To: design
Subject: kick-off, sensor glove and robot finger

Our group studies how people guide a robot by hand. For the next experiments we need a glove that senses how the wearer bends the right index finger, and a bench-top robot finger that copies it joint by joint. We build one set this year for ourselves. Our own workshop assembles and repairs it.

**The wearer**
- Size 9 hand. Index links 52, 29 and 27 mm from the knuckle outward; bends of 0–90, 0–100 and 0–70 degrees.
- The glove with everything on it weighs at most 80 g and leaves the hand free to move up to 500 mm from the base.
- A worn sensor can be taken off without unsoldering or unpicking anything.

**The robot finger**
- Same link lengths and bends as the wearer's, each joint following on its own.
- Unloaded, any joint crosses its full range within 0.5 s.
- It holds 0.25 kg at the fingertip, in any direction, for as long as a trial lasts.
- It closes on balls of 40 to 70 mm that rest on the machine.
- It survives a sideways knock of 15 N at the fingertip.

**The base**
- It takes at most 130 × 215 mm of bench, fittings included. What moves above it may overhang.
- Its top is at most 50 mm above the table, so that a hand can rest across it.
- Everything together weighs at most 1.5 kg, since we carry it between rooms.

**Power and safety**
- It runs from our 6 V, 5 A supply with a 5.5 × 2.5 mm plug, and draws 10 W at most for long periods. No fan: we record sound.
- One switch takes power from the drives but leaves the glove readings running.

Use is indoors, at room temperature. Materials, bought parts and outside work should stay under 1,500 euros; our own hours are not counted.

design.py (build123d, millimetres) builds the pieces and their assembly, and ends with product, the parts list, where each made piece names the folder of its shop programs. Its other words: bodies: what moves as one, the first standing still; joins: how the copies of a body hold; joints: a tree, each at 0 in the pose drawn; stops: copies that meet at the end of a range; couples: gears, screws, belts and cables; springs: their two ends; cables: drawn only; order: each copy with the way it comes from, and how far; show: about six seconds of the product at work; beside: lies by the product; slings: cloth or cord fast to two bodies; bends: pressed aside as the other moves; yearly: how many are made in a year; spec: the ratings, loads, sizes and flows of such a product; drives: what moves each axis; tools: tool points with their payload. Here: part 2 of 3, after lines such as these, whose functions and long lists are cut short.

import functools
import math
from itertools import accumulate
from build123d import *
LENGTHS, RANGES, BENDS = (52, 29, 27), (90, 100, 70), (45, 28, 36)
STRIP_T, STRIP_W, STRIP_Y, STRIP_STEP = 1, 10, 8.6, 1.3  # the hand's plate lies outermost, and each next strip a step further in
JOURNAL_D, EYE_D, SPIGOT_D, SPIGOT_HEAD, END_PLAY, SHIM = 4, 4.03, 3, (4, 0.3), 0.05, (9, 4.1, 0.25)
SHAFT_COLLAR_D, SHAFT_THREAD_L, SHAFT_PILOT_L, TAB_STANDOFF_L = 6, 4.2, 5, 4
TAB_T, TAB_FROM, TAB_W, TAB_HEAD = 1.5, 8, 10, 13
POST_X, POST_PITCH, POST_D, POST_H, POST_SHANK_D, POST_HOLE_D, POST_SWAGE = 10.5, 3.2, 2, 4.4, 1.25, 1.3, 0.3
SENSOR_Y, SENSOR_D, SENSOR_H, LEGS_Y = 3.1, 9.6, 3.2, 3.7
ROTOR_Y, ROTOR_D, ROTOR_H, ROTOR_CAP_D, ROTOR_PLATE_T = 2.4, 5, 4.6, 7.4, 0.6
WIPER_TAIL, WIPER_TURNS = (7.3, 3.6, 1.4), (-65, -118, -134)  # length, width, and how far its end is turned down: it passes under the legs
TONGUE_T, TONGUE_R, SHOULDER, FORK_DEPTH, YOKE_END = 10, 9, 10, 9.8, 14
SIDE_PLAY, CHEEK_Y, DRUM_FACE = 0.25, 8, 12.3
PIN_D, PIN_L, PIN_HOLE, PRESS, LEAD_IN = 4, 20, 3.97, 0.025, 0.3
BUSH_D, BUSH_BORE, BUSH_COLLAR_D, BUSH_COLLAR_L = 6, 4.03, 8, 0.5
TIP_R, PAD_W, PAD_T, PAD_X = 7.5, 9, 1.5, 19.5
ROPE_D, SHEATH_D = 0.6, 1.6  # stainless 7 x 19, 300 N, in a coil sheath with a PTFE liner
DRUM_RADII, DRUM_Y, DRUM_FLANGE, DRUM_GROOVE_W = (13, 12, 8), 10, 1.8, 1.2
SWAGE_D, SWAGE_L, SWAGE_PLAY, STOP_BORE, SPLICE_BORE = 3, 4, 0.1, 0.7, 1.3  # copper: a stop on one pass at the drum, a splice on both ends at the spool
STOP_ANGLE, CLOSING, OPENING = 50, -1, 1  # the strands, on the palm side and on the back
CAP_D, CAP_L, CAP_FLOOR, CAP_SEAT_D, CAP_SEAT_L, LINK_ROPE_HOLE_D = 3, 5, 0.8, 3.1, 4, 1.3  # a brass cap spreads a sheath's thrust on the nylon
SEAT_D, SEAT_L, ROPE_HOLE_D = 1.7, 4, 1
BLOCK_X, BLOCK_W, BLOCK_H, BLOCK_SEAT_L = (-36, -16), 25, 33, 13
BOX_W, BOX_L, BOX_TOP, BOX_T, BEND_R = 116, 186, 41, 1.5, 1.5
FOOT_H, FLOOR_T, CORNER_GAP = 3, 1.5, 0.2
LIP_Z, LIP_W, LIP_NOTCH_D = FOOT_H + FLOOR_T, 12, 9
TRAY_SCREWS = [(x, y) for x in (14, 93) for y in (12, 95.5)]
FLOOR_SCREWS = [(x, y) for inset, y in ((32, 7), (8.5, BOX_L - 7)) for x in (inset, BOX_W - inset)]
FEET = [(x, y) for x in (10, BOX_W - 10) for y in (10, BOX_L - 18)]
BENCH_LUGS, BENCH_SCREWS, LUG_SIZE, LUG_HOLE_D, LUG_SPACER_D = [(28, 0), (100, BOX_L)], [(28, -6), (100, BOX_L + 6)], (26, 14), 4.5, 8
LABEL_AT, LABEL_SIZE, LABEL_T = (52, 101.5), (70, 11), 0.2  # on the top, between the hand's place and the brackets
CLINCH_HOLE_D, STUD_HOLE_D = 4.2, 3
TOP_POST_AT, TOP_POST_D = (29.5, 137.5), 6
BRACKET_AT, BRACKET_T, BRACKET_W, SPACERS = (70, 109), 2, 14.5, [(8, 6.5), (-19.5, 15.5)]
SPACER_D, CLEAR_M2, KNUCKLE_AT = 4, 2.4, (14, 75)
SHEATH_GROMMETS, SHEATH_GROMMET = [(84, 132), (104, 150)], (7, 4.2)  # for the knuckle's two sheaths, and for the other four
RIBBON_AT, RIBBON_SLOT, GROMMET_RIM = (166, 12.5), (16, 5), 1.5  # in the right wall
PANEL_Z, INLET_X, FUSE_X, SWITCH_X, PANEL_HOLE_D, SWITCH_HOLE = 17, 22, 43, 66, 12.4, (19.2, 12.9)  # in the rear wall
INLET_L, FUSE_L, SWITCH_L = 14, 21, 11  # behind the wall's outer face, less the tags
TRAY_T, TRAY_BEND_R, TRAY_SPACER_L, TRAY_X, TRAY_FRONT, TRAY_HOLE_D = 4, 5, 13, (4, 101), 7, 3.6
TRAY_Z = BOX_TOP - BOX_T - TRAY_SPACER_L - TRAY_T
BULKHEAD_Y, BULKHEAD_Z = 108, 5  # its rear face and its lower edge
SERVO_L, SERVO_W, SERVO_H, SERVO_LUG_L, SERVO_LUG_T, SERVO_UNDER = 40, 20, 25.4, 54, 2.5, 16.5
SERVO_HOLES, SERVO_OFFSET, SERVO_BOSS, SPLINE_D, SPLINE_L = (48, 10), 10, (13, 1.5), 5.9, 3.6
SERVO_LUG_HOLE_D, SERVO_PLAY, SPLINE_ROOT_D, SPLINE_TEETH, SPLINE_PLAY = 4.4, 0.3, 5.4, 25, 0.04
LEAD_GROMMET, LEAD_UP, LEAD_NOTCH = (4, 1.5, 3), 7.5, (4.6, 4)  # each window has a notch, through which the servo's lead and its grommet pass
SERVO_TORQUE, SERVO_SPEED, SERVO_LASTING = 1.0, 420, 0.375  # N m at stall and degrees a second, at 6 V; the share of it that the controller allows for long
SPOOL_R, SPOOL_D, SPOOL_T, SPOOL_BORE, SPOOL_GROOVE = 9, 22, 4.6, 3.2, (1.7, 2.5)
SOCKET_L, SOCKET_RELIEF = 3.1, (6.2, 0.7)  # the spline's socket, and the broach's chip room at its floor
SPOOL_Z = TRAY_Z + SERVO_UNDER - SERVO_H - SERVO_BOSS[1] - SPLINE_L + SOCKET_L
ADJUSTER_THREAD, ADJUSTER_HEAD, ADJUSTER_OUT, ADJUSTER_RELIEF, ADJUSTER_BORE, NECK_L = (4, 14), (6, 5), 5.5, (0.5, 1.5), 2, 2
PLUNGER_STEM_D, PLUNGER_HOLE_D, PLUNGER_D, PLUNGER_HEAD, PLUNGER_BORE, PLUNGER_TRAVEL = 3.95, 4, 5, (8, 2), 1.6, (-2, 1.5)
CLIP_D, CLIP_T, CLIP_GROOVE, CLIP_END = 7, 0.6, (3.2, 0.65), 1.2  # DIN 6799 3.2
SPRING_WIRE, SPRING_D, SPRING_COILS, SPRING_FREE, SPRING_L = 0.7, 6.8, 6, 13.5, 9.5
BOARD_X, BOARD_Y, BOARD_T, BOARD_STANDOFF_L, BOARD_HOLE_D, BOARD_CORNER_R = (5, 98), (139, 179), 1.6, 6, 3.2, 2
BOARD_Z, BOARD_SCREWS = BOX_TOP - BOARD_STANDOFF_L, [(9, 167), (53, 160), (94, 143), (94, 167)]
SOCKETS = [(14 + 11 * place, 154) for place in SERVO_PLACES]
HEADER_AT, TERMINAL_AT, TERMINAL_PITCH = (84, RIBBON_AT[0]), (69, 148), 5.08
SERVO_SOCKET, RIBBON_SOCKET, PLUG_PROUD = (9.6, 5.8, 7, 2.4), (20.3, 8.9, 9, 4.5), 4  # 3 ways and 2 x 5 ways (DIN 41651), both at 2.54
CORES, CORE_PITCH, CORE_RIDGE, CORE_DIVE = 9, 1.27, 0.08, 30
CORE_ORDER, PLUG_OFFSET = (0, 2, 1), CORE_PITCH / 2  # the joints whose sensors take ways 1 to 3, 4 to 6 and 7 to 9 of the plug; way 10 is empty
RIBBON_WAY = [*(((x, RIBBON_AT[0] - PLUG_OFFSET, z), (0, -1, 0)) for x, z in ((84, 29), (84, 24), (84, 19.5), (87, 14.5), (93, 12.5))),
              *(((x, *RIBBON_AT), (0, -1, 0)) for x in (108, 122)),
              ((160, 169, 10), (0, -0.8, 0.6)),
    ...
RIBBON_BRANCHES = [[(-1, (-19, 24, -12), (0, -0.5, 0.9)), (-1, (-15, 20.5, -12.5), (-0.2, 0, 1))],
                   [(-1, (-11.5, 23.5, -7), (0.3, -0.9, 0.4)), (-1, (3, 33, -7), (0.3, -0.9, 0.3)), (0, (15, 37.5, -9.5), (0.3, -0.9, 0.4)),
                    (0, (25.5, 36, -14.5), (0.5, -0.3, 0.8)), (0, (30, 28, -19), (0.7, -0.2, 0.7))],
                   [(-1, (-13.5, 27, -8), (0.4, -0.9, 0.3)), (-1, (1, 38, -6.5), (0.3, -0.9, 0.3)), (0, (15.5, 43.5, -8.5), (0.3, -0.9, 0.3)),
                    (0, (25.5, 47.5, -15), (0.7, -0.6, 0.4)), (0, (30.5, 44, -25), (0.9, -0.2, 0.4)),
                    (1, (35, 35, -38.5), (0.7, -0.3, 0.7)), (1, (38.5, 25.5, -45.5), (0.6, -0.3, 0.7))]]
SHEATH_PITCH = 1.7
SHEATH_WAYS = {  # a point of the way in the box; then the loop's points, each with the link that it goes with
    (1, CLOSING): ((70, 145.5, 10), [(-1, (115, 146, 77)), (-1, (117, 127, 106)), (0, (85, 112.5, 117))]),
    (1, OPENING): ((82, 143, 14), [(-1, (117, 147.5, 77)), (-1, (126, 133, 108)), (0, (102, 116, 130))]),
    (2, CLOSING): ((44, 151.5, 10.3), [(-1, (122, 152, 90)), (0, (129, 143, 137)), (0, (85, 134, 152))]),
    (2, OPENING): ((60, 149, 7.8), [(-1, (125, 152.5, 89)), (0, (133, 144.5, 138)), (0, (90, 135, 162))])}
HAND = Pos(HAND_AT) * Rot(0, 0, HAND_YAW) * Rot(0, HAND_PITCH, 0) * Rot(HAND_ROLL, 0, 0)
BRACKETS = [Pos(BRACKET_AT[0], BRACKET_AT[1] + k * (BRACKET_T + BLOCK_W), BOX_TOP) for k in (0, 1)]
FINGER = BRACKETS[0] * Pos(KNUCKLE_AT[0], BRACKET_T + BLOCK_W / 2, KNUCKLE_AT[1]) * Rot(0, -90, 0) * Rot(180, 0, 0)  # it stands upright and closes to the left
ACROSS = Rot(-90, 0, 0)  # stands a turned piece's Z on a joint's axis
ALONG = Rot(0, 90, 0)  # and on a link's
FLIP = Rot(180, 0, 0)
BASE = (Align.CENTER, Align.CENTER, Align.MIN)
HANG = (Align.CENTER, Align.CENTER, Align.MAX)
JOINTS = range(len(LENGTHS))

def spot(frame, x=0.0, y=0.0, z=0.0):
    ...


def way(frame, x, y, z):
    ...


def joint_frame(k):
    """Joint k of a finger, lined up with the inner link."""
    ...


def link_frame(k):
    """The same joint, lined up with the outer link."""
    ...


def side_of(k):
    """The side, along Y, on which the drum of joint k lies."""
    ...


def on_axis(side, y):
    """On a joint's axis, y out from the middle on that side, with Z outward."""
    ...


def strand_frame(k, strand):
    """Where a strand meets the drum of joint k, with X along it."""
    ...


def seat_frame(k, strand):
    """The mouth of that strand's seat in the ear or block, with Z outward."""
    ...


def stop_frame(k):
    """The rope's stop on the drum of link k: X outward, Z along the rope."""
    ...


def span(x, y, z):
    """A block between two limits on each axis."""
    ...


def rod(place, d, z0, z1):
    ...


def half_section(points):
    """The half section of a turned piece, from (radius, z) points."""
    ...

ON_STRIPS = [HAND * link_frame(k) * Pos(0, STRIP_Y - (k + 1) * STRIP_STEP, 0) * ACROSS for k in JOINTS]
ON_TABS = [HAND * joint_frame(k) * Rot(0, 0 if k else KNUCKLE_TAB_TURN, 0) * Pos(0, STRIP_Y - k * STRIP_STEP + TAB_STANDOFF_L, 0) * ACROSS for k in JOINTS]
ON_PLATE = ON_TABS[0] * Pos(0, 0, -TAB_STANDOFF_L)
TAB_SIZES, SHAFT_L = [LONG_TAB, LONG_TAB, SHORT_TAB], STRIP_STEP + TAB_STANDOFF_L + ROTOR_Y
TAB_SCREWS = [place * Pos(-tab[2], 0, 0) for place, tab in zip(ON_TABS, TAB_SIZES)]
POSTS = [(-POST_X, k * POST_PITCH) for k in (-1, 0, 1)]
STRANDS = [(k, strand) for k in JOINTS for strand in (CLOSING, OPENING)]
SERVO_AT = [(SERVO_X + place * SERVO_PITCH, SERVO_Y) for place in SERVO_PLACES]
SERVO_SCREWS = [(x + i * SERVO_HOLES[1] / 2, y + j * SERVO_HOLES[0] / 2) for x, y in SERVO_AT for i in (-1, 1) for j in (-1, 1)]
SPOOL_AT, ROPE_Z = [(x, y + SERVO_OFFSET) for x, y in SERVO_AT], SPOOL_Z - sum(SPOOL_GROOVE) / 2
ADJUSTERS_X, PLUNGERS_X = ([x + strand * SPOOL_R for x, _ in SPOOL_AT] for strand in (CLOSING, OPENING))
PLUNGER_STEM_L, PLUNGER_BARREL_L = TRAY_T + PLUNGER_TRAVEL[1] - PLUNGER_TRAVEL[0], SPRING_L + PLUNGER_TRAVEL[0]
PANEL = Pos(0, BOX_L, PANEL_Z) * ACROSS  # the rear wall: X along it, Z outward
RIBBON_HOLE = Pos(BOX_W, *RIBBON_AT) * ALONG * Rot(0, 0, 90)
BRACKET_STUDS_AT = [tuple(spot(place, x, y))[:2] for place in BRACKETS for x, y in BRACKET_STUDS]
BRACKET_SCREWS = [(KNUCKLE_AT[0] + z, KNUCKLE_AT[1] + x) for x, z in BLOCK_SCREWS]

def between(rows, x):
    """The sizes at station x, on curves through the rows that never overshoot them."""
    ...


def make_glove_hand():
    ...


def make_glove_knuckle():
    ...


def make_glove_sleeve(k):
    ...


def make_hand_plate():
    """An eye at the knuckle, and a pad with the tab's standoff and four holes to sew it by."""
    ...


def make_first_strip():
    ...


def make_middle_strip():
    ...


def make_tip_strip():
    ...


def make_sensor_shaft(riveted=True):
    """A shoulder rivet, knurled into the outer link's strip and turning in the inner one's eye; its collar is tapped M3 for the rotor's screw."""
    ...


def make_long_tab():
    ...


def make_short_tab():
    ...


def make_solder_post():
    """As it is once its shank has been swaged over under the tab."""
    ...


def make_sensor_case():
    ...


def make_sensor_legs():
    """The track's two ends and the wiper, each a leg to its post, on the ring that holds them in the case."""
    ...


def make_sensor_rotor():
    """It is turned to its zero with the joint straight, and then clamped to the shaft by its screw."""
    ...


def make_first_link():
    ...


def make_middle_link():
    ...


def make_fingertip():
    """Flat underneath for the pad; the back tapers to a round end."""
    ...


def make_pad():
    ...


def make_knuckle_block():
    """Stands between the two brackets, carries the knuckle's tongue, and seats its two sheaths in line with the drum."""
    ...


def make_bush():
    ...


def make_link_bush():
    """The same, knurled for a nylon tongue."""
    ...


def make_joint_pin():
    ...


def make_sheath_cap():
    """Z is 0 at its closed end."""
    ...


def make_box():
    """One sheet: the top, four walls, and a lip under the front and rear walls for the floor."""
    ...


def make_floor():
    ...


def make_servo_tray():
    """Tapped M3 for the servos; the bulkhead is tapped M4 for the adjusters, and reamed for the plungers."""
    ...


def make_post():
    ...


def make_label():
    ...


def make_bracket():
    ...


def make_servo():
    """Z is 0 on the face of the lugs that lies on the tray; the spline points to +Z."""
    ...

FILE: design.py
def spline_points(play=0.0):
    """The servo spline 25T."""
    return [tuple(spot(Rot(0, 0, 180 * k / SPLINE_TEETH), ((SPLINE_ROOT_D if k % 2 else SPLINE_D) + play) / 2))[:2] for k in range(2 * SPLINE_TEETH)]


def make_servo_output():
    """Z is 0 at the spline's end."""
    with BuildPart() as output:
        with BuildSketch():
            Polygon(spline_points(), align=None)
        extrude(amount=-SPLINE_L)
        add(rod(Location(), SPLINE_D, -SPLINE_L - 5.9, -SPLINE_L))
        Hole(1.5, 6)
    return output.part


def make_spool():
    """Keyed by the servo's spline. It pays out one strand as it winds in the other; their ends meet in a splice, which lies in the rim's notch."""
    rim, floor, (near, far), long = SPOOL_D / 2, SPOOL_R - ROPE_D / 2, SPOOL_GROOVE, SWAGE_L / 2 + SWAGE_PLAY
    with BuildPart() as spool:
        revolve(half_section([(SPOOL_BORE / 2, 0), (rim, 0), (rim, near), (floor, near), (floor, far), (rim, far), (rim, SPOOL_T), (SPOOL_BORE / 2, SPOOL_T)]), axis=Axis.Z)
        with BuildSketch():
            Polygon(spline_points(SPLINE_PLAY), align=None)
        extrude(amount=SOCKET_L, mode=Mode.SUBTRACT)
        add(rod(Location(), SOCKET_RELIEF[0], SOCKET_L - SOCKET_RELIEF[1], SOCKET_L), mode=Mode.SUBTRACT)
        add(span((-long, long), (SPOOL_R - SWAGE_D / 2, rim), (0, SPOOL_T)), mode=Mode.SUBTRACT)
    return spool.part


def sheath_seat(low, high, bore):
    """The half section of the way through an adjuster or plunger: a seat at its high end, a neck, and a bore in which the rope touches nothing."""
    floor = high - SEAT_L
    return [(SEAT_D / 2, high), (SEAT_D / 2, floor), (ROPE_HOLE_D / 2, floor), (ROPE_HOLE_D / 2, floor - NECK_L), (bore / 2, floor - NECK_L), (bore / 2, low)]


def make_adjuster():
    """An M4 thread, a relief, and a knurled head, under which Z is 0."""
    (d, length), (head, high), (deep, wide) = ADJUSTER_THREAD, ADJUSTER_HEAD, ADJUSTER_RELIEF
    with BuildPart() as adjuster:
        revolve(half_section([(d / 2 - deep, -length), (d / 2, deep - length), (d / 2, -wide), (d / 2 - deep, -wide), (d / 2 - deep, 0), (head / 2, 0), (head / 2, high),
                              *sheath_seat(-length, high, ADJUSTER_BORE)]), axis=Axis.Z)
    return adjuster.part


def plunger_profile():
    """From the stem's end, over the shoulder that stops on the bulkhead, where Z is 0, to the head."""
    stem, barrel, head, low = PLUNGER_STEM_D / 2, PLUNGER_D / 2, PLUNGER_HEAD[0] / 2, -PLUNGER_STEM_L - CLIP_GROOVE[1] - CLIP_END
    return [(stem - LEAD_IN, low), (stem, low + LEAD_IN), (stem, 0), (barrel, 0), (barrel, PLUNGER_BARREL_L), (head, PLUNGER_BARREL_L),
            (head, PLUNGER_BARREL_L + PLUNGER_HEAD[1])]


def make_plunger():
    profile, (d, wide) = plunger_profile(), CLIP_GROOVE
    with BuildPart() as plunger:
        revolve(half_section([*profile, *sheath_seat(profile[0][1], profile[-1][1], PLUNGER_BORE)]), axis=Axis.Z)
        add(make_ring(CLIP_D, d, -PLUNGER_STEM_L - wide, -PLUNGER_STEM_L), mode=Mode.SUBTRACT)
    return plunger.part


def make_tension_spring():
    return make_ring(SPRING_D, SPRING_D - 2 * SPRING_WIRE, 0, SPRING_L)


# ---------------------------------------------------------------- electrics

def make_controller_board():
    (left, right), (front, back) = BOARD_X, BOARD_Y
    with BuildPart() as board:
        with BuildSketch():
            with Locations(((left + right) / 2, -(front + back) / 2)):
                RectangleRounded(right - left, back - front, BOARD_CORNER_R)
            with Locations([(x, -y) for x, y in BOARD_SCREWS]):
                Circle(BOARD_HOLE_D / 2, mode=Mode.SUBTRACT)
        extrude(amount=BOARD_T)
    return board.part


def make_socket(length, width, height, key):
    """A shrouded header with a keyway in one wall."""
    with BuildPart() as socket:
        Box(length, width, height, align=BASE)
        add(span((1 - length / 2, length / 2 - 1), (1 - width / 2, width / 2 - 1), (2, height)), mode=Mode.SUBTRACT)
        add(span((-key / 2, key / 2), (0, width), (2, height)), mode=Mode.SUBTRACT)
    return socket.part


def make_plug(length, width, height, key):
    """The keyed plug of a socket of those sizes."""
    with BuildPart() as plug:
        add(span((1 - length / 2, length / 2 - 1), (1 - (width + PRESS) / 2, (width + PRESS) / 2 - 1), (2, height + PLUG_PROUD)))
        add(span((0.1 - key / 2, key / 2 - 0.1), (0, width / 2), (2, height)))
    return plug.part


def ribbon_section():
    """A low ridge over each core."""
    face = [((k - CORES) * CORE_PITCH / 2, CORE_PITCH / 2 - CORE_RIDGE * (k % 2 == 0)) for k in range(1, 2 * CORES)]
    with BuildSketch() as section:
        with BuildLine():
            Polyline(face)
            ThreePointArc(face[-1], (CORES * CORE_PITCH / 2, 0), (face[-1][0], -face[-1][1]))
            Polyline([(-x, -y) for x, y in face])
            ThreePointArc((face[0][0], -face[0][1]), (-CORES * CORE_PITCH / 2, 0), face[0])
        make_face()
    return section.face()


def make_ribbon_plug():
    with BuildPart() as plug:
        add(make_plug(*RIBBON_SOCKET))
        with BuildSketch(Plane.XY.offset(BOARD_Z - BOARD_T - RIBBON_WAY[0][0][2])), Locations((PLUG_OFFSET, 0)):
            SlotOverall(CORES * CORE_PITCH, CORE_PITCH - CORE_RIDGE / 2)
        extrude(amount=RIBBON_SOCKET[2] + PLUG_PROUD, mode=Mode.SUBTRACT)
    return plug.part


@functools.cache
def ribbon_frames():
    """Frames at even steps along the ribbon: X across it, Z onward."""
    runs = [0, *accumulate(math.dist(a[0], b[0]) for a, b in zip(RIBBON_WAY, RIBBON_WAY[1:]))]
    table, frames, count = [(run, *at, *across) for run, (at, across) in zip(runs, RIBBON_WAY)], [], round(runs[-1] / 6)
    for k in range(count + 1):
        before, here, after = (between(table, runs[-1] * k / count + step) for step in (-0.5, 0, 0.5))
        onward, across = (Vector(after[:3]) - Vector(before[:3])).normalized(), Vector(here[3:])
        frames.append(Location(Plane(here[:3], across - onward * across.dot(onward), onward)))
    return frames


def make_ribbon():
    section = ribbon_section()
    with BuildPart() as ribbon:
        loft([frame * section for frame in ribbon_frames()])
    return ribbon.part


def make_terminal():
    with BuildPart() as terminal:
        Box(3 * TERMINAL_PITCH, 8, 10, align=BASE)
        with GridLocations(TERMINAL_PITCH, 0, 3, 1):
            with Locations((0, 0, 10)):
                Hole(1.7, 2)
            with Locations(Pos(0, 4, 4) * ACROSS):
                Cylinder(1.4, 5, align=HANG, mode=Mode.SUBTRACT)
    return terminal.part


def make_panel_socket(flange, depth, mouth):
    """An M12 body with a flange on the wall and two solder tags behind: the inlet, or with a cap for its mouth the fuse holder."""
    with BuildPart() as socket:
        Cylinder(7, flange, align=BASE)
        chamfer(socket.edges().sort_by(Axis.Z)[-1], 0.5)
        Cylinder(6, depth, align=HANG)
        with Locations((-3, 0, -depth), (3, 0, -depth)):
            Box(0.6, 3, 4, align=HANG)
        if mouth:
            with Locations((0, 0, flange)):
                Hole(mouth / 2, 9.5)
            add(rod(Location(), 2.5, flange - 9.5, flange - 1))
        else:
            with Locations((0, 0, flange)):
                Box(1.2, 10, 1.2, align=HANG, mode=Mode.SUBTRACT)
    return socket.part


def make_switch():
    with BuildPart() as switch:
        Box(21, 15, 2, align=BASE)
        Box(19, 12.7, 11, align=HANG)
        with BuildSketch(Plane.XZ):
            Polygon((-8.3, 2), (8.3, 2), (8.3, 5.1), (-8.3, 3.1), align=None)
        extrude(amount=5, both=True)
        with Locations((-3.5, 0, -11), (3.5, 0, -11)):
            Box(0.8, 4.8, 6.1, align=HANG)
    return switch.part


def make_ribbon_grommet():
    """Grips the ribbon where it leaves the box."""
    with BuildPart() as grommet:
        with BuildSketch():
            SlotOverall(*RIBBON_SLOT)
        extrude(amount=-BOX_T)
        with BuildSketch(Plane.XY, Plane.XY.offset(-BOX_T - GROMMET_RIM)):
            SlotOverall(RIBBON_SLOT[0] + 2, RIBBON_SLOT[1] + 2)
        extrude(amount=GROMMET_RIM)
        Box(CORES * CORE_PITCH, 0.8 * CORE_PITCH, 20, mode=Mode.SUBTRACT)
    return grommet.part


def make_sheath_grommet():
    """Z is 0 on the box's top."""
    hole, bore = (d / 2 for d in SHEATH_GROMMET)
    low = -BOX_T - GROMMET_RIM
    with BuildPart() as grommet:
        revolve(half_section([(bore, low), (hole + 1, low), (hole + 1, -BOX_T), (hole, -BOX_T), (hole, 0), (hole + 1, 0), (hole + 1, GROMMET_RIM), (bore, GROMMET_RIM)]),
                axis=Axis.Z)
    return grommet.part


# ---------------------------------------------------------------- standard parts

def make_cap_screw(length):
    with BuildPart() as screw:
        Cylinder(2.75, 3, align=BASE)
        chamfer(screw.edges().sort_by(Axis.Z)[-1], 0.3)
        Cylinder(1.5, length, align=HANG)
        with BuildSketch(Plane.XY.offset(3)):
            RegularPolygon(1.25, 6, major_radius=False)
        extrude(amount=-1.6, mode=Mode.SUBTRACT)
    return screw.part


def make_button_screw(length):
    with BuildPart() as screw:
        with BuildSketch(Plane.XZ):
            with BuildLine():
                Polyline((1.3, 1.65), (0, 1.65), (0, -length), (1.5, -length), (1.5, 0), (2.85, 0), (2.85, 0.25))
                RadiusArc((2.85, 0.25), (1.3, 1.65), -3)
            make_face()
        revolve(axis=Axis.Z)
        with BuildSketch(Plane.XY.offset(1.65)):
            RegularPolygon(1, 6, major_radius=False)
        extrude(amount=-1.1, mode=Mode.SUBTRACT)
    return screw.part


def make_pan_screw(d, length, head_d, head_h):
    """Cross recessed."""
    with BuildPart() as screw:
        revolve(half_section([(0, -length), (0.38 * d, -length), (d / 2, 0.12 * d - length), (d / 2, 0), (head_d / 2, 0), (head_d / 2, head_h), (0, head_h)]), axis=Axis.Z)
        fillet(screw.edges().filter_by(GeomType.CIRCLE).sort_by(Axis.Z)[-1], head_h / 2)
        with Locations((0, 0, head_h)), PolarLocations(0, 2, angular_range=180):
            Box(d, d / 4, head_h / 2, align=HANG, mode=Mode.SUBTRACT)
    return screw.part


def make_clinch_nut():
    with BuildPart() as nut:
        Cylinder(3.15, 1.5, align=BASE)
        Cylinder(CLINCH_HOLE_D / 2, 0.9, align=HANG)
        Hole(1.5)
    return nut.part


def make_nut(d, flats, height):
    """A nut or a hexagon spacer."""
    with BuildPart() as nut:
        with BuildSketch():
            RegularPolygon(flats / 2, 6, major_radius=False)
        extrude(amount=height)
        corner, edge = 0.6 * flats, 0.06 * flats
        revolve(half_section([(d / 2, 0), (flats / 2, 0), (corner, edge), (corner, height - edge), (flats / 2, height), (d / 2, height)]), axis=Axis.Z, mode=Mode.INTERSECT)
    return nut.part


def make_ring(outer, inner, z0, z1):
    """A washer, a round spacer, a clinch standoff or a swaged sleeve."""
    with BuildPart() as ring:
        revolve(half_section([(inner / 2, z0), (outer / 2, z0), (outer / 2, z1), (inner / 2, z1)]), axis=Axis.Z)
    return ring.part


def make_clip():
    with BuildPart() as clip:
        add(make_ring(CLIP_D, CLIP_GROOVE[0], 0, CLIP_T))
        add(span((0, CLIP_D), (-0.4 * CLIP_GROOVE[0], 0.4 * CLIP_GROOVE[0]), (0, CLIP_T)), mode=Mode.SUBTRACT)
    return clip.part


def make_dowel(d, length, edge):
    """A pin or a clinch stud."""
    with BuildPart() as dowel:
        Cylinder(d / 2, length, align=BASE)
        chamfer(dowel.edges().filter_by(GeomType.CIRCLE), edge)
    return dowel.part


def make_foot():
    with BuildPart() as foot:
        Cone(4.2, 5, FOOT_H, align=HANG)
    return foot.part


# ---------------------------------------------------------------- ropes, sheaths and wires

UP, DOWN, FRONT, BACK, RIGHT = (0, 0, 1), (0, 0, -1), (0, -1, 0), (0, 1, 0), (1, 0, 0)
RIBBON_GREY = "#c4c6bf plastic"
LINK_NAMES, JOINT_NAMES = ("first link", "second link", "tip"), ("knuckle", "second joint", "end joint")


def body_of(finger, k):
    """The body outside joint k of the robot's or the glove's finger; inside the knuckle is the frame."""
    return "frame" if k < 0 else f"{finger} {LINK_NAMES[k]}"


def joint_of(finger, k):
    return f"{finger} {JOINT_NAMES[k]}"


SPOOL_NAMES, PLUNGER_NAMES = ([f"{name} {part}" for name in JOINT_NAMES] for part in ("spool", "plunger"))


def xyz(v):
    return [round(c, 3) + 0.0 for c in Vector(v)]


def cable(d, finish, points):
    """points: (body, place) or (body, place, direction); where none is given, the direction runs on smoothly."""
    places = [Vector(p[1]) for p in points]
    legs = [(b - a).normalized() for a, b in zip(places, places[1:])]
    ways = [Vector(p[2]) if len(p) > 2 else a + b for p, a, b in zip(points, legs[:1] + legs, legs + legs[-1:])]
    return {"d": d, "finish": finish, "through": [[p[0], xyz(at), xyz(w.normalized())] for p, at, w in zip(points, places, ways)]}


def along(body, frame, x=0.0, y=0.0, z=0.0):
    """A point at which a cable runs along that frame's X."""
    return body, spot(frame, x, y, z), way(frame, 1, 0, 0)


def sheath_points(k, strand):
    """From its seat in the adjuster or plunger, up through a grommet, to its seat before the drum."""
    x, (gx, gy), half = SPOOL_AT[k][0] + strand * SPOOL_R, SHEATH_GROMMETS[k > 0], SHEATH_PITCH / 2
    holder, mouth = ("frame", ADJUSTER_OUT + ADJUSTER_HEAD[1]) if strand == CLOSING else (PLUNGER_NAMES[k], SPRING_L + PLUNGER_HEAD[1])
    gx, gy = gx + strand * half, gy + (0, -half, half)[k]
    points = [(holder, (x, BULKHEAD_Y + mouth + y, ROPE_Z), BACK) for y in (-SEAT_L, 0)]
    if k:
        below, loop = SHEATH_WAYS[k, strand]
        points += [("frame", below, (1, (gy - below[1]) / 15, 0)), *[("frame", (gx - 28, gy, below[2]), RIGHT)] * (k == 2)]
    else:
        loop = []
        points += [("frame", (x + (gx - x) / 2, gy + 2, ROPE_Z + 14), (gx - x, 0, 14))]
    points += [*(("frame", (gx, gy, BOX_TOP + z), UP) for z in (-BOX_T - GROMMET_RIM, GROMMET_RIM)), *((body_of("robot", link), at) for link, at in loop)]
    seat, (out, floor) = FINGER * joint_frame(k) * seat_frame(k, strand) * ALONG, (CAP_SEAT_L - CAP_L, CAP_SEAT_L - CAP_FLOOR) if k else (0, BLOCK_SEAT_L)
    return points + [along(body_of("robot", k - 1), seat, depth) for depth in (out, floor)]


def rope_ratio(k):
    """Degrees of the spool for one degree of the joint that it drives."""
    return DRUM_RADII[k] / SPOOL_R


def spool_turn(k):
    """How far a spool stands from where its notch faces the front, which is at half of the joint's range; in whole teeth of the spline."""
    return round(rope_ratio(k) * (BENDS[k] - RANGES[k] / 2) * SPLINE_TEETH / 360) * 360 / SPLINE_TEETH


def rope(k, strand):
    """A strand, from the splice round the spool, through its sheath, and round the drum to the stop."""
    x, wrap = SPOOL_AT[k][0] + strand * SPOOL_R, 90 - strand * spool_turn(k)
    given = 5 + (BENDS[k] if strand == OPENING else RANGES[k] - BENDS[k])  # the part of its wrap that the drum can still give up
    kept = wrap - rope_ratio(k) * (RANGES[k] + 10 - given)  # and the part that the spool keeps
    wound = [Pos(*SPOOL_AT[k], ROPE_Z) * Rot(0, 0, -strand * angle) for angle in (wrap, kept, 0)]
    points = [("frame" if step else SPOOL_NAMES[k], spot(place, strand * SPOOL_R), way(place, 0, 1, 0)) for step, place in enumerate(wound)]
    points += [("frame", (x, BULKHEAD_Y - TRAY_T, ROPE_Z), BACK), *sheath_points(k, strand)]
    points += [along(body_of("robot", k - (step == 0)), FINGER * joint_frame(k) * Rot(0, angle, 0) * strand_frame(k, strand))
               for step, angle in enumerate((0, strand * given, strand * 90 - STOP_ANGLE + BENDS[k]))]
    return cable(ROPE_D, "stainless steel", points)


def ribbon_core(sensor, k):
    """Core k (-1, 0, 1) of a sensor, from where the ribbon is split: supply, wiper and ground."""
    end = ribbon_frames()[-1]
    points = [("frame", spot(end, (3 - 3 * CORE_ORDER.index(sensor) - k) * CORE_PITCH), way(end, 0, 0, 1))]
    points += [(body_of("glove", link), spot(HAND, *(Vector(at) + Vector(across).normalized() * k * CORE_PITCH))) for link, at, across in RIBBON_BRANCHES[sensor]]
    post = along(body_of("glove", sensor - 1), ON_TABS[sensor] * Pos(-POST_X - POST_D / 2, -k * POST_PITCH, TAB_T + POST_H - 1.2) * Rot(0, CORE_DIVE, 0))
    return cable(CORE_PITCH, RIBBON_GREY, [*points, post])


def servo_lead(k):
    """Three cores, from the servo's grommet over the tray and the sheaths, and up into the plug."""
    (x, y), (plug_x, plug_y), z = SERVO_AT[k], SOCKETS[k], TRAY_Z + LEAD_UP
    plug_z, turn = BOARD_Z - BOARD_T - SERVO_SOCKET[2] - PLUG_PROUD, 7.5
    points = [((x, y + SERVO_L / 2 + LEAD_GROMMET[1], z), BACK), (((x + plug_x) / 2, BULKHEAD_Y + 2, z), (plug_x - x, 35, -2)),
              ((plug_x, plug_y - turn, plug_z - turn), BACK), ((plug_x, plug_y, plug_z), UP)]
    return cable(1.8, "orange plastic", [("frame", *p) for p in points])


def supply_wires():
    """Inlet to fuse, fuse to switch, and from the switch's two tags and the inlet's sleeve to the board's terminal; all 0.75 mm2, behind the tray."""
    def tag(x, depth, way):
        return (x, BOX_L - depth - 2.5, PANEL_Z), way

    def terminal(k):
        return [((TERMINAL_AT[0] + k * TERMINAL_PITCH, TERMINAL_AT[1] + y, BOARD_Z - BOARD_T - 4), FRONT) for y in (4, 0)]

    runs = [("red", [tag(INLET_X + 3.3, INLET_L, (1, -0.5, 0)), tag(FUSE_X - 3.3, FUSE_L, RIGHT)]),
            ("red", [tag(FUSE_X + 3.3, FUSE_L, RIGHT), tag(SWITCH_X - 3.9, SWITCH_L, (1, 0.5, 0))]),
            ("red", [tag(SWITCH_X - 3.5, SWITCH_L + 3.6, (0, -1, 0.4)), *terminal(0)]),
            ("orange", [tag(SWITCH_X + 3.5, SWITCH_L + 3.6, (0, -1, 0.4)), *terminal(1)]),
            ("black", [((INLET_X - 3, BOX_L - INLET_L - 2.5, PANEL_Z + 1.5), (0.3, -0.3, 1)), ((INLET_X + 10, 165, 27.5), (1, 0, 0.1)), ((52, 164, 28.5), (1, -0.1, 0)),
                       *terminal(-1)])]
    return [cable(2, f"{colour} plastic", [("frame", *p) for p in points]) for colour, points in runs]


# ---------------------------------------------------------------- assembly

WASHER_T, THIN_NUT_H = 0.5, 2
ON_LINKS = [FINGER * link_frame(k) for k in JOINTS]
ON_BUSHES = [FINGER * joint_frame(k) * on_axis(-side_of(k), TONGUE_T / 2 + BUSH_COLLAR_L) * FLIP for k in JOINTS]
ON_CAPS = [FINGER * joint_frame(k) * seat_frame(k, strand) * Pos(0, 0, -CAP_SEAT_L) for k, strand in STRANDS if k]
ON_ROTORS = [place * Rot(0, 0, turn) * Pos(0, 0, SHAFT_L) for place, turn in zip(ON_STRIPS, WIPER_TURNS)]
ON_CHEEKS = [BRACKETS[0] * Rot(90, 0, 0), BRACKETS[1] * Pos(0, BRACKET_T, 0) * ACROSS]  # the brackets' outer faces, Z outward
ON_SOCKETS = [Pos(x, y, BOARD_Z - BOARD_T) * Rot(0, 0, 180) * FLIP for x, y in SOCKETS]
ON_HEADER = Pos(*HEADER_AT, BOARD_Z - BOARD_T) * Rot(0, 0, -90) * FLIP
ON_SPLINES = [Pos(*SPOOL_AT[k], SPOOL_Z) * Rot(0, 0, spool_turn(k)) * FLIP for k in JOINTS]
ON_LUGS = [Pos(x, y, TRAY_Z - SERVO_LUG_T) * FLIP for x, y in SERVO_SCREWS]
ON_ADJUSTERS, ON_PLUNGERS = ([Pos(x, BULKHEAD_Y, ROPE_Z) * ACROSS for x in places] for places in (ADJUSTERS_X, PLUNGERS_X))

if __name__ == "__main__":
    link_bush, pin, cap, bracket = make_link_bush(), make_joint_pin(), make_sheath_cap(), make_bracket()
    stop, splice = (make_ring(SWAGE_D, bore, -SWAGE_L / 2, SWAGE_L / 2) for bore in (STOP_BORE, SPLICE_BORE))
    shaft, long_tab, solder_post, shim = make_sensor_shaft(), make_long_tab(), make_solder_post(), make_ring(SHIM[0], SHIM[1], 0, SHIM[2])
    sensor_case, sensor_legs, sensor_rotor = make_sensor_case(), make_sensor_legs(), make_sensor_rotor()
    servo, servo_output, spool, adjuster = make_servo(), make_servo_output(), make_spool(), make_adjuster()
    plunger, spring, clip, grommet = make_plunger(), make_tension_spring(), make_clip(), make_sheath_grommet()
    cap_8, button_5, button_6, button_8 = make_cap_screw(8), make_button_screw(5), make_button_screw(6), make_button_screw(8)
    pan_8, small_pan_6 = make_pan_screw(3, 8, 5.6, 2.4), make_pan_screw(2, 6, 4, 1.6)
    stud_6, stud_8, clinch_nut, washer = make_dowel(3, 6, 0.1), make_dowel(3, 8, 0.1), make_clinch_nut(), make_ring(7, 3.2, 0, WASHER_T)
    board_standoff, tab_standoff = (make_ring(CLINCH_HOLE_D, 3, 0, length) for length in (BOARD_STANDOFF_L, TAB_STANDOFF_L))
    nut, thin_nut, panel_nut = make_nut(3, 5.5, 2.4), make_nut(4, 7, THIN_NUT_H), make_nut(12, 14, 2.5)
    tray_spacer, round_spacer, foot = make_nut(3, 5.5, TRAY_SPACER_L), make_ring(SPACER_D, 2, 0, BLOCK_W), make_foot()
    lug_spacer = make_ring(LUG_SPACER_D, LUG_HOLE_D, 0, FOOT_H)
    servo_socket, servo_plug = make_socket(*SERVO_SOCKET), make_plug(*SERVO_SOCKET)
    assembly = Compound(children=[
        Location() * make_box(),  # Box-1
        Pos(0, 0, FOOT_H) * make_floor(),  # Floor-1
        *[Pos(x, y, LIP_Z + BOX_T) * clinch_nut for x, y in FLOOR_SCREWS],  # Floor nut
        *[Pos(x, y, FOOT_H) * FLIP * button_5 for x, y in FLOOR_SCREWS],  # Floor screw
        *[Pos(x, y, FOOT_H) * foot for x, y in FEET],  # Foot
        *[Pos(x, y, FOOT_H) * FLIP * lug_spacer for x, y in BENCH_SCREWS],  # Lug spacer
        Pos(*TOP_POST_AT, BOX_TOP - BOX_T) * stud_8,  # Post stud-1
        Pos(*TOP_POST_AT, BOX_TOP) * make_post(),  # Post-1
        Pos(*LABEL_AT, BOX_TOP) * make_label(),  # Load label-1
        *[place * bracket for place in BRACKETS],  # Bracket
        *[Pos(x, y, BOX_TOP - BOX_T) * stud_6 for x, y in BRACKET_STUDS_AT],  # Bracket stud
        *[Pos(x, y, BOX_TOP + BRACKET_T) * nut for x, y in BRACKET_STUDS_AT],  # Bracket nut
        *[BRACKETS[0] * Pos(x, BRACKET_T, z) * ACROSS * round_spacer for x, z in SPACERS],  # Bracket spacer
        *[Pos(x, 0, z) * face * small_pan_6 for face in ON_CHEEKS for x, z in SPACERS],  # Spacer screw
        *[Pos(x, y, BOX_TOP) * grommet for x, y in SHEATH_GROMMETS],  # Sheath grommet
        FINGER * make_knuckle_block(),  # Knuckle block-1
        *[Pos(x, 0, z) * face * cap_8 for face in ON_CHEEKS for x, z in BRACKET_SCREWS],  # Block screw, thread lock
        ON_LINKS[0] * make_first_link(),  # Finger first link-1
        ON_LINKS[1] * make_middle_link(),  # Finger middle link-1
        ON_LINKS[2] * make_fingertip(),  # Fingertip-1
        ON_LINKS[2] * Pos(PAD_X, 0, -TIP_R - PAD_T) * make_pad(),  # Fingertip pad-1
        ON_BUSHES[0] * make_bush(),  # Bush-1
        *[place * link_bush for place in ON_BUSHES[1:]],  # Link bush
        *[ON_LINKS[k] * on_axis(side_of(k), -CHEEK_Y) * pin for k in JOINTS],  # Joint pin
        *[ON_LINKS[k] * stop_frame(k) * stop for k in JOINTS],  # Rope stop
        *[place * cap for place in ON_CAPS],  # Sheath cap
        *[Pos(x, y, BOX_TOP) * FLIP * stud_8 for x, y in TRAY_SCREWS],  # Tray stud
        Pos(0, 0, TRAY_Z) * make_servo_tray(),  # Servo tray-1
        *[Pos(x, y, TRAY_Z + TRAY_T) * tray_spacer for x, y in TRAY_SCREWS],  # Tray spacer
        *[Pos(x, y, TRAY_Z) * FLIP * cap_8 for x, y in TRAY_SCREWS],  # Tray screw
        *[Pos(x, y, TRAY_Z) * FLIP * servo for x, y in SERVO_AT],  # Servo
        *[place * Pos(0, 0, SOCKET_L) * servo_output for place in ON_SPLINES],  # Servo output
        *[place * washer for place in ON_LUGS],  # Servo washer
        *[place * Pos(0, 0, WASHER_T) * button_8 for place in ON_LUGS],  # Servo screw, nylon patch
        *[place * spool for place in ON_SPLINES],  # Spool
        *[place * Pos(0, 0, SPOOL_T) * button_6 for place in ON_SPLINES],  # Spool screw, thread lock
        *[place * Pos(0, SPOOL_R, SPOOL_Z - ROPE_Z) * ALONG * splice for place in ON_SPLINES],  # Rope splice
        *[place * Pos(0, 0, ADJUSTER_OUT) * adjuster for place in ON_ADJUSTERS],  # Adjuster
        *[place * thin_nut for place in ON_ADJUSTERS],  # Adjuster nut
        *[place * Pos(0, 0, -PLUNGER_TRAVEL[0]) * plunger for place in ON_PLUNGERS],  # Plunger
        *[place * spring for place in ON_PLUNGERS],  # Tension spring
        *[place * Pos(0, 0, -TRAY_T - PLUNGER_TRAVEL[1] - CLIP_T) * Rot(0, 0, -90) * clip for place in ON_PLUNGERS],  # Plunger clip
        *[Pos(x, y, BOX_TOP) * FLIP * board_standoff for x, y in BOARD_SCREWS],  # Board standoff
        Pos(0, 0, BOARD_Z) * FLIP * make_controller_board(),  # Controller board-1
        *[Pos(x, y, BOARD_Z - BOARD_T) * FLIP * button_6 for x, y in BOARD_SCREWS],  # Board screw
        *[place * servo_socket for place in ON_SOCKETS],  # Servo socket
        *[place * servo_plug for place in ON_SOCKETS],  # Servo plug
        ON_HEADER * make_socket(*RIBBON_SOCKET),  # Ribbon header-1
        ON_HEADER * make_ribbon_plug(),  # Ribbon plug-1
        Location() * make_ribbon(),  # Ribbon cable-1
        RIBBON_HOLE * make_ribbon_grommet(),  # Ribbon grommet-1
        Pos(*TERMINAL_AT, BOARD_Z - BOARD_T) * Rot(0, 0, 180) * FLIP * make_terminal(),  # Supply terminal-1
        PANEL * Pos(INLET_X, 0, 0) * make_panel_socket(2, INLET_L, 5.7),  # Power inlet-1
        PANEL * Pos(FUSE_X, 0, 0) * make_panel_socket(8, FUSE_L, 0),  # Fuse holder-1
        *[PANEL * Pos(x, 0, -BOX_T) * FLIP * panel_nut for x in (INLET_X, FUSE_X)],  # Panel nut
        PANEL * Pos(SWITCH_X, 0, 0) * make_switch(),  # Stop switch-1
        Location() * make_glove_hand(),  # Glove hand-1
        Location() * make_glove_knuckle(),  # Glove knuckle-1
        Location() * make_glove_sleeve(1),  # Glove second joint-1
        Location() * make_glove_sleeve(2),  # Glove end joint-1
        ON_PLATE * make_hand_plate(),  # Splint plate-1
        ON_STRIPS[0] * make_first_strip(),  # Splint first strip-1
        ON_STRIPS[1] * make_middle_strip(),  # Splint middle strip-1
        ON_STRIPS[2] * make_tip_strip(),  # Splint tip strip-1
        *[place * Pos(0, 0, STRIP_T) * shim for place in ON_STRIPS],  # Splint shim
        *[place * shaft for place in ON_STRIPS],  # Sensor shaft

        *[place * Pos(0, 0, -TAB_STANDOFF_L) * tab_standoff for place in TAB_SCREWS],  # Tab standoff
        *[place * long_tab for place in ON_TABS[:2]],  # Long sensor tab
        ON_TABS[2] * make_short_tab(),  # Short sensor tab-1
        *[place * Pos(0, 0, TAB_T) * washer for place in TAB_SCREWS],  # Tab washer
        *[place * Pos(0, 0, TAB_T + WASHER_T) * button_5 for place in TAB_SCREWS],  # Tab screw, thread lock
        *[place * Pos(x, y, TAB_T) * solder_post for place in ON_TABS for x, y in POSTS],  # Solder post
        *[place * Pos(0, 0, SENSOR_Y) * sensor_case for place in ON_TABS],  # Potentiometer
        *[place * Pos(0, 0, LEGS_Y) * sensor_legs for place in ON_TABS],  # Potentiometer legs
        *[place * sensor_rotor for place in ON_ROTORS],  # Potentiometer rotor
        *[place * Pos(0, 0, ROTOR_H) * pan_8 for place in ON_ROTORS],  # Rotor screw, thread lock
    ])


# ---------------------------------------------------------------- product

def copies(name, count, first=1):
    return [f"{name}-{k}" for k in range(first, first + count)]


def made(name, material, finish, **more):
    return {name: {"folder": name.lower().replace(" ", "_"), "material": material, "finish": finish, **more}}


def bought(what, material, finish, grams, **more):
    return {"bought": what, "material": material, "finish": finish, "grams": grams, **more}


def thread(male, d, pitch, start, end):
    return {"male": male, "d": d, "pitch": pitch, "from": list(start), "to": list(end)}


def put(names, direction, travel=30):
    return {"put": [names] if isinstance(names, str) else names, "from": xyz(direction), "travel": travel}


# Each list runs from the part inside the knuckle to the tip, so joint k lies between its entries k and k + 1
LINKS = ["Knuckle block-1", "Finger first link-1", "Finger middle link-1", "Fingertip-1"]
STRIPS = ["Splint plate-1", "Splint first strip-1", "Splint middle strip-1", "Splint tip strip-1"]
GLOVE = ["Glove hand-1", "Glove knuckle-1", "Glove second joint-1", "Glove end joint-1"]
BUSHES, TABS = ["Bush-1", *copies("Link bush", 2)], [*copies("Long sensor tab", 2), "Short sensor tab-1"]
SPOOL_SCREW, BLOCK_SCREW, TAB_SCREW, ROTOR_SCREW = (f"{name} screw, thread lock" for name in ("Spool", "Block", "Tab", "Rotor"))
SERVO_SCREW = "Servo screw, nylon patch"  # liquid thread lock would crack the servos' cases
ON_BOARD = ["Ribbon header-1", "Supply terminal-1", *copies("Servo socket", 3)]
SERVO = "low-profile digital servo 40 x 20, 6 V, 1.0 N m, 1.4 A, 250:1 metal spur gearing, output in two ball bearings, 180 degrees, with potentiometer"
SENSOR = "rotary potentiometer 10k linear, 10 mm, insulated hollow rotor, 2 N mm, 1 million cycles"
GLOVE_KIND = "black stretch knit glove with PVC dots, size 9"
NYLON, FABRIC = "dark grey plastic", "#17181d fabric"
SHEATH_BENDS, LINER_FRICTION, JOINT_PASSES, LOOP_TENSION = (200, 420, 460), 0.08, 0.95, 9  # degrees in each joint's sheaths at the worst; N
KNOCK = 15  # N at the robot's fingertip, with the base screwed to the bench: loose, it slides or tips with less


def pieces():
    listed = {
        **made("Box", "steel DC01", "#06187a paint"), **made("Floor", "aluminium 5052-H32", "aluminium"), **made("Bracket", "aluminium 5052-H32", "aluminium"),
        **made("Servo tray", "aluminium 5052-H32", "aluminium", threads=[
            *(thread(False, 3, 0.5, (x, y, 0), (x, y, TRAY_T)) for x, y in SERVO_SCREWS),
            *(thread(False, 4, 0.7, (x, BULKHEAD_Y, ROPE_Z - TRAY_Z), (x, BULKHEAD_Y - TRAY_T, ROPE_Z - TRAY_Z)) for x in ADJUSTERS_X)]),
        **made("Adjuster", "brass C360", "brass", threads=[thread(True, 4, 0.7, (0, 0, -ADJUSTER_RELIEF[1]), (0, 0, -ADJUSTER_THREAD[1]))]),
        **made("Plunger", "brass C360", "brass"), **made("Tension spring", "spring steel", "steel"),
        **made("Post", "aluminium 6061-T6", "aluminium"), **made("Knuckle block", "aluminium 6061-T6", "aluminium"), **made("Spool", "aluminium 6061-T6", "aluminium"),
        **made("Finger first link", "PA12", NYLON), **made("Finger middle link", "PA12", NYLON), **made("Fingertip", "PA12", NYLON),
        **made("Bush", "phosphor bronze", "bronze"), **made("Link bush", "phosphor bronze", "bronze"), **made("Joint pin", "stainless steel 303", "stainless steel"),
        **made("Sensor shaft", "stainless steel 304", "stainless steel", set=True, threads=[thread(False, 3, 0.5, (0, 0, SHAFT_L), (0, 0, SHAFT_L - SHAFT_THREAD_L))]),
        **made("Long sensor tab", "phenolic laminate", "grey plastic"), **made("Short sensor tab", "phenolic laminate", "grey plastic"),
        **made("Fingertip pad", "rubber NBR", "black rubber"), **made("Controller board", "FR4", "green plastic"),
        "Splint shim": bought("PTFE washer 4.1 x 9 x 0.25", "PTFE", "white plastic", 0.03),
        "Sheath cap": bought("end cap 3 x 5 for a 1.6 cable sheath", "brass", "brass", 0.2),
        "Rope stop": bought("swaged stop sleeve 3 x 4 for 0.6 steel wire rope, holds 200 N", "copper", "copper", 0.24),
        "Rope splice": bought("swaged splicing sleeve 3 x 4 for two ends of 0.6 steel wire rope, holds 270 N", "copper", "copper", 0.2),
        "Servo": bought(SERVO, "ABS", "black plastic", 43), "Servo output": bought(SERVO, "steel", "steel", 1.5, threads=[thread(False, 3, 0.5, (0, 0, 0), (0, 0, -6))]),
        "Potentiometer": bought(SENSOR, "PBT-GF30", "black plastic", 0.4), "Potentiometer legs": bought(SENSOR, "brass", "chrome", 0.1),
        "Potentiometer rotor": bought(SENSOR, "brass", "chrome", 0.5),
        "Solder post": bought("swage-mount solder terminal 2 x 4.4 for a 1.3 hole, tinned", "brass", "chrome", 0.15, set=True),
        "Tray spacer": bought("hexagon spacer M3 x 13, tapped through, 5.5 across flats", "brass", "chrome", 2.3,
                              threads=[thread(False, 3, 0.5, (0, 0, 0), (0, 0, TRAY_SPACER_L))]),
        "Bracket spacer": bought("round spacer M2 x 25, tapped at both ends, 4 across", "brass", "chrome", 2.2,
                                 threads=[thread(False, 2, 0.4, (0, 0, 0), (0, 0, 8)), thread(False, 2, 0.4, (0, 0, BLOCK_W), (0, 0, BLOCK_W - 8))]),
        "Servo socket": bought("keyed header, 3 ways, 2.54 pitch, 3 A", "PA6", "white plastic", 0.4),
        "Servo plug": bought("keyed crimp plug, 3 ways, 2.54 pitch, 3 A", "PA6", "black plastic", 0.4),
        "Ribbon header": bought("box header 2 x 5, 2.54 pitch", "PBT-GF30", "black plastic", 1.3),
        "Ribbon plug": bought("IDC plug 2 x 5 for 1.27 ribbon", "PBT-GF30", "grey plastic", 1.5),
        "Ribbon cable": bought("ribbon cable, 9 cores of 28 AWG at 1.27 pitch", "PVC", RIBBON_GREY, 23, flexible=True),
        "Supply terminal": bought("screw terminal block, 3 ways, 5.08 pitch, 16 A", "PA6", "green plastic", 3),
        "Ribbon grommet": bought("strain-relief grommet for flat cable, 16 x 5", "rubber", "black rubber", 0.5),
        "Sheath grommet": bought("grommet for a 7 hole, bore 4.2", "rubber", "black rubber", 0.2),
        "Power inlet": bought("DC panel socket 5.5 x 2.5, M12, 10 A", "brass", "chrome", 7, threads=[thread(True, 12, 1, (0, 0, 0), (0, 0, -10))]),
        "Fuse holder": bought("panel fuse holder M12 with fuse 5 x 20, 3.15 A slow", "bakelite", "black plastic", 6, threads=[thread(True, 12, 1, (0, 0, 0), (0, 0, -10))]),
        "Panel nut": bought("panel nut M12 x 1, 14 across flats", "brass", "chrome", 1.2, threads=[thread(False, 12, 1, (0, 0, 0), (0, 0, 2.5))]),
        "Stop switch": {"bought": "SWITCH rocker", "finish": "red plastic"}, "Foot": {"bought": "FOOT 10x3"},
        "Lug spacer": bought("round spacer 8 x 3, bore 4.5", "PA6", "black plastic", 0.1),
        "Load label": bought("printed vinyl label 70 x 11: The finger drops its load when switched off. Over a hand, soft loads only", "PVC", "#f2c318 plastic", 0.2),
        "Glove hand": bought(f"{GLOVE_KIND}: hand and cuff", "fabric", FABRIC, 20),
        **{f"Glove {name}": bought(f"{GLOVE_KIND}: over the index's {name}", "fabric", FABRIC, 1.2) for name in JOINT_NAMES},
    }
    for copy in STRIPS:
        listed |= made(copy.rpartition("-")[0], "aluminium 5052-H32", "aluminium")
    standard = {"ISO7380 M3x8": (SERVO_SCREW,), "ISO7380 M3x6": (SPOOL_SCREW, "Board screw"), "ISO7380 M3x5": ("Floor screw", TAB_SCREW),
                "ISO7045 M3x8": (ROTOR_SCREW,), "ISO7045 M2x6": ("Spacer screw",), "ISO4762 M3x8": (BLOCK_SCREW, "Tray screw"),
                "ISO7089 M3": ("Servo washer", "Tab washer"), "ISO4035 M4": ("Adjuster nut",), "ISO4032 M3": ("Bracket nut",), "DIN6799 3.2": ("Plunger clip",),
                "STANDOFF M3x6": ("Board standoff",), "STANDOFF M3x4": ("Tab standoff",), "STUD M3x8": ("Post stud", "Tray stud"), "STUD M3x6": ("Bracket stud",),
                "CLINCH M3": ("Floor nut",)}
    listed |= {name: {"bought": size} for size, names in standard.items() for name in names}
    for name in (TAB_SCREW, ROTOR_SCREW, "Tray stud", "Spacer screw"):
        listed[name]["finish"] = "zinc steel"
    return listed


def bodies():
    listed = {"frame": ["Box-1"]}
    for k in JOINTS:
        n = k + 1
        listed[body_of("robot", k)] = [LINKS[n], f"Joint pin-{n}", f"Rope stop-{n}"]
        listed[body_of("robot", k - 1)] += [BUSHES[k], *copies("Sheath cap", 2 * bool(k), 2 * k - 1)]
        listed[body_of("glove", k)] = [STRIPS[n], GLOVE[n], *(f"{name}-{n}" for name in ("Sensor shaft", "Splint shim", "Potentiometer rotor", ROTOR_SCREW))]
        listed[body_of("glove", k - 1)] += [TABS[k], *copies("Solder post", 3, 3 * k + 1),
                                            *(f"{name}-{n}" for name in ("Tab standoff", "Tab washer", TAB_SCREW, "Potentiometer", "Potentiometer legs"))]
        listed[SPOOL_NAMES[k]] = [f"{name}-{n}" for name in ("Servo output", "Spool", SPOOL_SCREW, "Rope splice")]
        listed[PLUNGER_NAMES[k]] = [f"Plunger-{n}", f"Plunger clip-{n}"]
    listed[body_of("robot", 2)].append("Fingertip pad-1")
    return listed


def joins():
    clinched = ["Post stud-1", *(copy for name in ("Bracket stud", "Tray stud", "Board standoff", "Floor nut") for copy in copies(name, 4))]
    listed = [*([copy, "Box-1", "press"] for copy in clinched),
              *([copy, "Box-1", "snap"] for copy in ("Stop switch-1", "Ribbon grommet-1", *copies("Sheath grommet", 2))),
              *([copy, "Floor-1", "glue"] for copy in copies("Foot", 4) + copies("Lug spacer", 2)), ["Load label-1", "Box-1", "glue"],
              *([copy, "Controller board-1", "solder"] for copy in ON_BOARD),
              ["Ribbon plug-1", "Ribbon header-1", "press"], ["Ribbon cable-1", "Ribbon plug-1", "crimp"],
              ["Fingertip pad-1", LINKS[-1], "glue"], *([f"Sheath cap-{n + 1}", LINKS[1 + n // 2], "glue"] for n in range(len(ON_CAPS))),
              [STRIPS[0], GLOVE[0], "glue"]]
    for k in JOINTS:
        n = k + 1
        listed += [[BUSHES[k], LINKS[k], "press"], [f"Joint pin-{n}", LINKS[n], "press"], [f"Servo plug-{n}", f"Servo socket-{n}", "press"],
                   [GLOVE[n], GLOVE[k], "sew"], [f"Sensor shaft-{n}", STRIPS[n], "stake"], [f"Tab standoff-{n}", STRIPS[k], "press"]]
        for post in copies("Solder post", 3, 3 * k + 1):
            listed += [[post, TABS[k], "stake"], [f"Potentiometer legs-{n}", post, "solder"]]
    return listed


def finger_joint(finger, frame, k, **more):
    place = frame * joint_frame(k)
    return {"name": joint_of(finger, k), "type": "hinge", "on": body_of(finger, k - 1), "moves": body_of(finger, k), "at": list(spot(place)),
            "axis": list(way(place, 0, 1, 0)), "range": [-BENDS[k], RANGES[k] - BENDS[k]], **more}


def joints():
    """The robot's joints run from stop to stop; the glove's are moved by its wearer."""
    return [*(finger_joint("robot", FINGER, k) for k in JOINTS), *(finger_joint("glove", HAND, k, holds_by="hand", lifted=True) for k in JOINTS),
            *({"name": name, "type": "hinge", "on": "frame", "moves": name, "at": [*at, SPOOL_Z], "axis": list(UP)} for name, at in zip(SPOOL_NAMES, SPOOL_AT)),
            *({"name": name, "type": "slide", "on": "frame", "moves": name, "at": xyz(spot(place)), "axis": list(BACK), "range": list(PLUNGER_TRAVEL), "holds_by": "load"}
              for name, place in zip(PLUNGER_NAMES, ON_PLUNGERS))]


def stops():
    """The lug meets the tongue at straight and at full bend; a plunger's shoulder and its clip meet the bulkhead."""
    return [*({"joint": joint_of("robot", k), "at": bend - BENDS[k], "between": [LINKS[k + 1], LINKS[k]]} for k in JOINTS for bend in (0, RANGES[k])),
            *({"joint": PLUNGER_NAMES[k], "at": at, "between": [f"{name}-{k + 1}", "Servo tray-1"]}
              for k in JOINTS for at, name in zip(PLUNGER_TRAVEL, ("Plunger", "Plunger clip")))]


def joint_torque(k, servo_torque):
    """What is left at the joint, N m, after the friction of both strands in their sheaths."""
    passes, pull = math.exp(-LINER_FRICTION * math.radians(SHEATH_BENDS[k])), 1000 * servo_torque / SPOOL_R
    return round(((pull + LOOP_TENSION) * passes - LOOP_TENSION / passes) * JOINT_PASSES * DRUM_RADII[k] / 1000, 2)


def drives():
    """Peak is with the servo stalled; rated is what the current limit leaves for long."""
    return [{"joint": joint_of("robot", k), "by": [f"Servo-{k + 1}", f"Servo output-{k + 1}"], "rated": joint_torque(k, SERVO_LASTING * SERVO_TORQUE),
             "peak": joint_torque(k, SERVO_TORQUE), "speed": round(SERVO_SPEED / rope_ratio(k)), "brake": False} for k in JOINTS]


def knocks():
    """On the robot's fingertip from each side."""
    return [{"on": LINKS[-1], "newtons": KNOCK, "way": list(blow), "at": xyz(spot(ON_LINKS[2], PAD_X))} for blow in (FRONT, BACK)]


def finger_steps():
    """From the block outward."""
    steps = [{"put": [LINKS[0]]}]
    for k, link in enumerate(ON_LINKS):
        drum = way(link, 0, side_of(k), 0)
        steps += [put(BUSHES[k], -drum), put(LINKS[k + 1], way(link * Rot(0, 35, 0), 1, 0, 0), 40), put(f"Joint pin-{k + 1}", drum),
                  put(f"Rope stop-{k + 1}", way(link * stop_frame(k), 1, 0, 0))]
        if k < 2:
            steps.append(put(copies("Sheath cap", 2, 2 * k + 1), way(link, -1, 0, 0), 8))
    return steps + [put("Fingertip pad-1", way(ON_LINKS[2], 0, 0, -1))]


def glove_steps():
    """The splint is riveted from the tip inward, and the glove is stretched open and drawn over it. Each sensor goes on, and comes off, by two screws."""
    side = way(HAND, 0, 1, 0)
    steps = [{"put": [STRIPS[-1]]}]
    for k in reversed(JOINTS):
        steps += [put(name, side) for name in (f"Splint shim-{k + 1}", STRIPS[k])] + [put(f"Tab standoff-{k + 1}", -side), put(f"Sensor shaft-{k + 1}", side)]
    steps += [{"put": [part], "in_place": "opened"} for part in GLOVE] + [put(f"@sensor {k + 1}", side) for k in reversed(JOINTS)]
    return steps + [put(copies(name, 3), side) for name in ("Tab washer", TAB_SCREW, ROTOR_SCREW)]


def sensor_steps(k):
    side = way(HAND, 0, 1, 0)
    return [{"put": [TABS[k]]}, put(copies("Solder post", 3, 3 * k + 1), side),
            put([f"{name}-{k + 1}" for name in ("Potentiometer", "Potentiometer legs", "Potentiometer rotor")], side)]


def tray_steps():
    steps = [{"put": ["Servo tray-1"]}]
    for n in (1, 2, 3):
        steps += [put([f"Servo-{n}", f"Servo output-{n}"], DOWN, 40), put(f"@adjuster {n}", BACK)]
    steps += [put(copies(name, 3), BACK) for name in ("Tension spring", "Plunger")]
    return steps + [put(copies(name, count), DOWN) for name, count in (("Plunger clip", 3), ("Servo washer", 12), (SERVO_SCREW, 12), ("Spool", 3), (SPOOL_SCREW, 3))]


def order():
    # Cables have no steps. Each rope gets its stop, is laid round its drum and fed through its two sheaths; its ends are spliced at the spool before the floor
    # goes on, and the adjuster is turned out until the plunger's clip stands 2.5 off the bulkhead with the finger straight, where the loop is tightest.
    # The ribbon is soldered last
    return [{"group": "finger", "steps": finger_steps()}, *({"group": f"sensor {k + 1}", "steps": sensor_steps(k)} for k in JOINTS),
            {"group": "glove", "steps": glove_steps()},
            *({"group": f"adjuster {n}", "steps": [{"put": [f"Adjuster-{n}"]}, put(f"Adjuster nut-{n}", FRONT)]} for n in (1, 2, 3)),
            {"group": "tray", "steps": tray_steps()}, {"group": "board", "steps": [{"put": ["Controller board-1"]}, put(ON_BOARD, DOWN)]},
            {"put": ["Box-1"]}, put(copies("Board standoff", 4) + copies("Tray stud", 4), UP), put(["Post stud-1", *copies("Bracket stud", 4)], DOWN, 60),
            *({"put": copies("Floor nut", 2, first), "path": [[0, 0, 3], [0, inward, 0], [0, 0, -30]]} for first, inward in ((1, 12), (3, -12))),
            put(["Post-1", "Load label-1", *copies("Sheath grommet", 2)], UP), put("Ribbon grommet-1", RIGHT),
            put(copies("Bracket", 2), UP), put(copies("Bracket nut", 4), UP, 70), put(copies("Bracket spacer", 2), UP, 70), put("@finger", UP, 40),
            *(put(copies(name, 2, first), face) for name in (BLOCK_SCREW, "Spacer screw") for first, face in ((1, FRONT), (3, BACK))),
            put(["Power inlet-1", "Fuse holder-1", "Stop switch-1"], BACK),
            *({"put": [nut], "path": [[0, -depth - 3, 0], [0, 0, -30]]} for nut, depth in zip(copies("Panel nut", 2), (INLET_L, FUSE_L))),
            {"put": ["@board"], "path": [[0, -22, 0], [0, 0, -40]]}, put(copies("Board screw", 4), DOWN, 50),
            put(copies("Tray spacer", 4), DOWN, 50), {"put": ["@tray"], "path": [[0, 0, -14], [0, 7, 0], [0, 0, -40]]}, put(copies("Tray screw", 4), DOWN, 50),
            {"put": ["Ribbon plug-1"], "path": [[0, 0, -10], [0, -4, 0], [0, 0, -30]]}, put([*copies("Servo plug", 3), *copies("Rope splice", 3)], DOWN, 40),
            put("@glove", (-1, -1, 1), 150), {"put": ["Ribbon cable-1"], "in_place": "threaded"},
            put("Floor-1", DOWN), put(copies("Floor screw", 4), DOWN), put(copies("Foot", 4) + copies("Lug spacer", 2), DOWN)]


def pose(*bends):
    return {joint_of(finger, k): bend - BENDS[k] for finger in ("glove", "robot") for k, bend in enumerate(bends)}
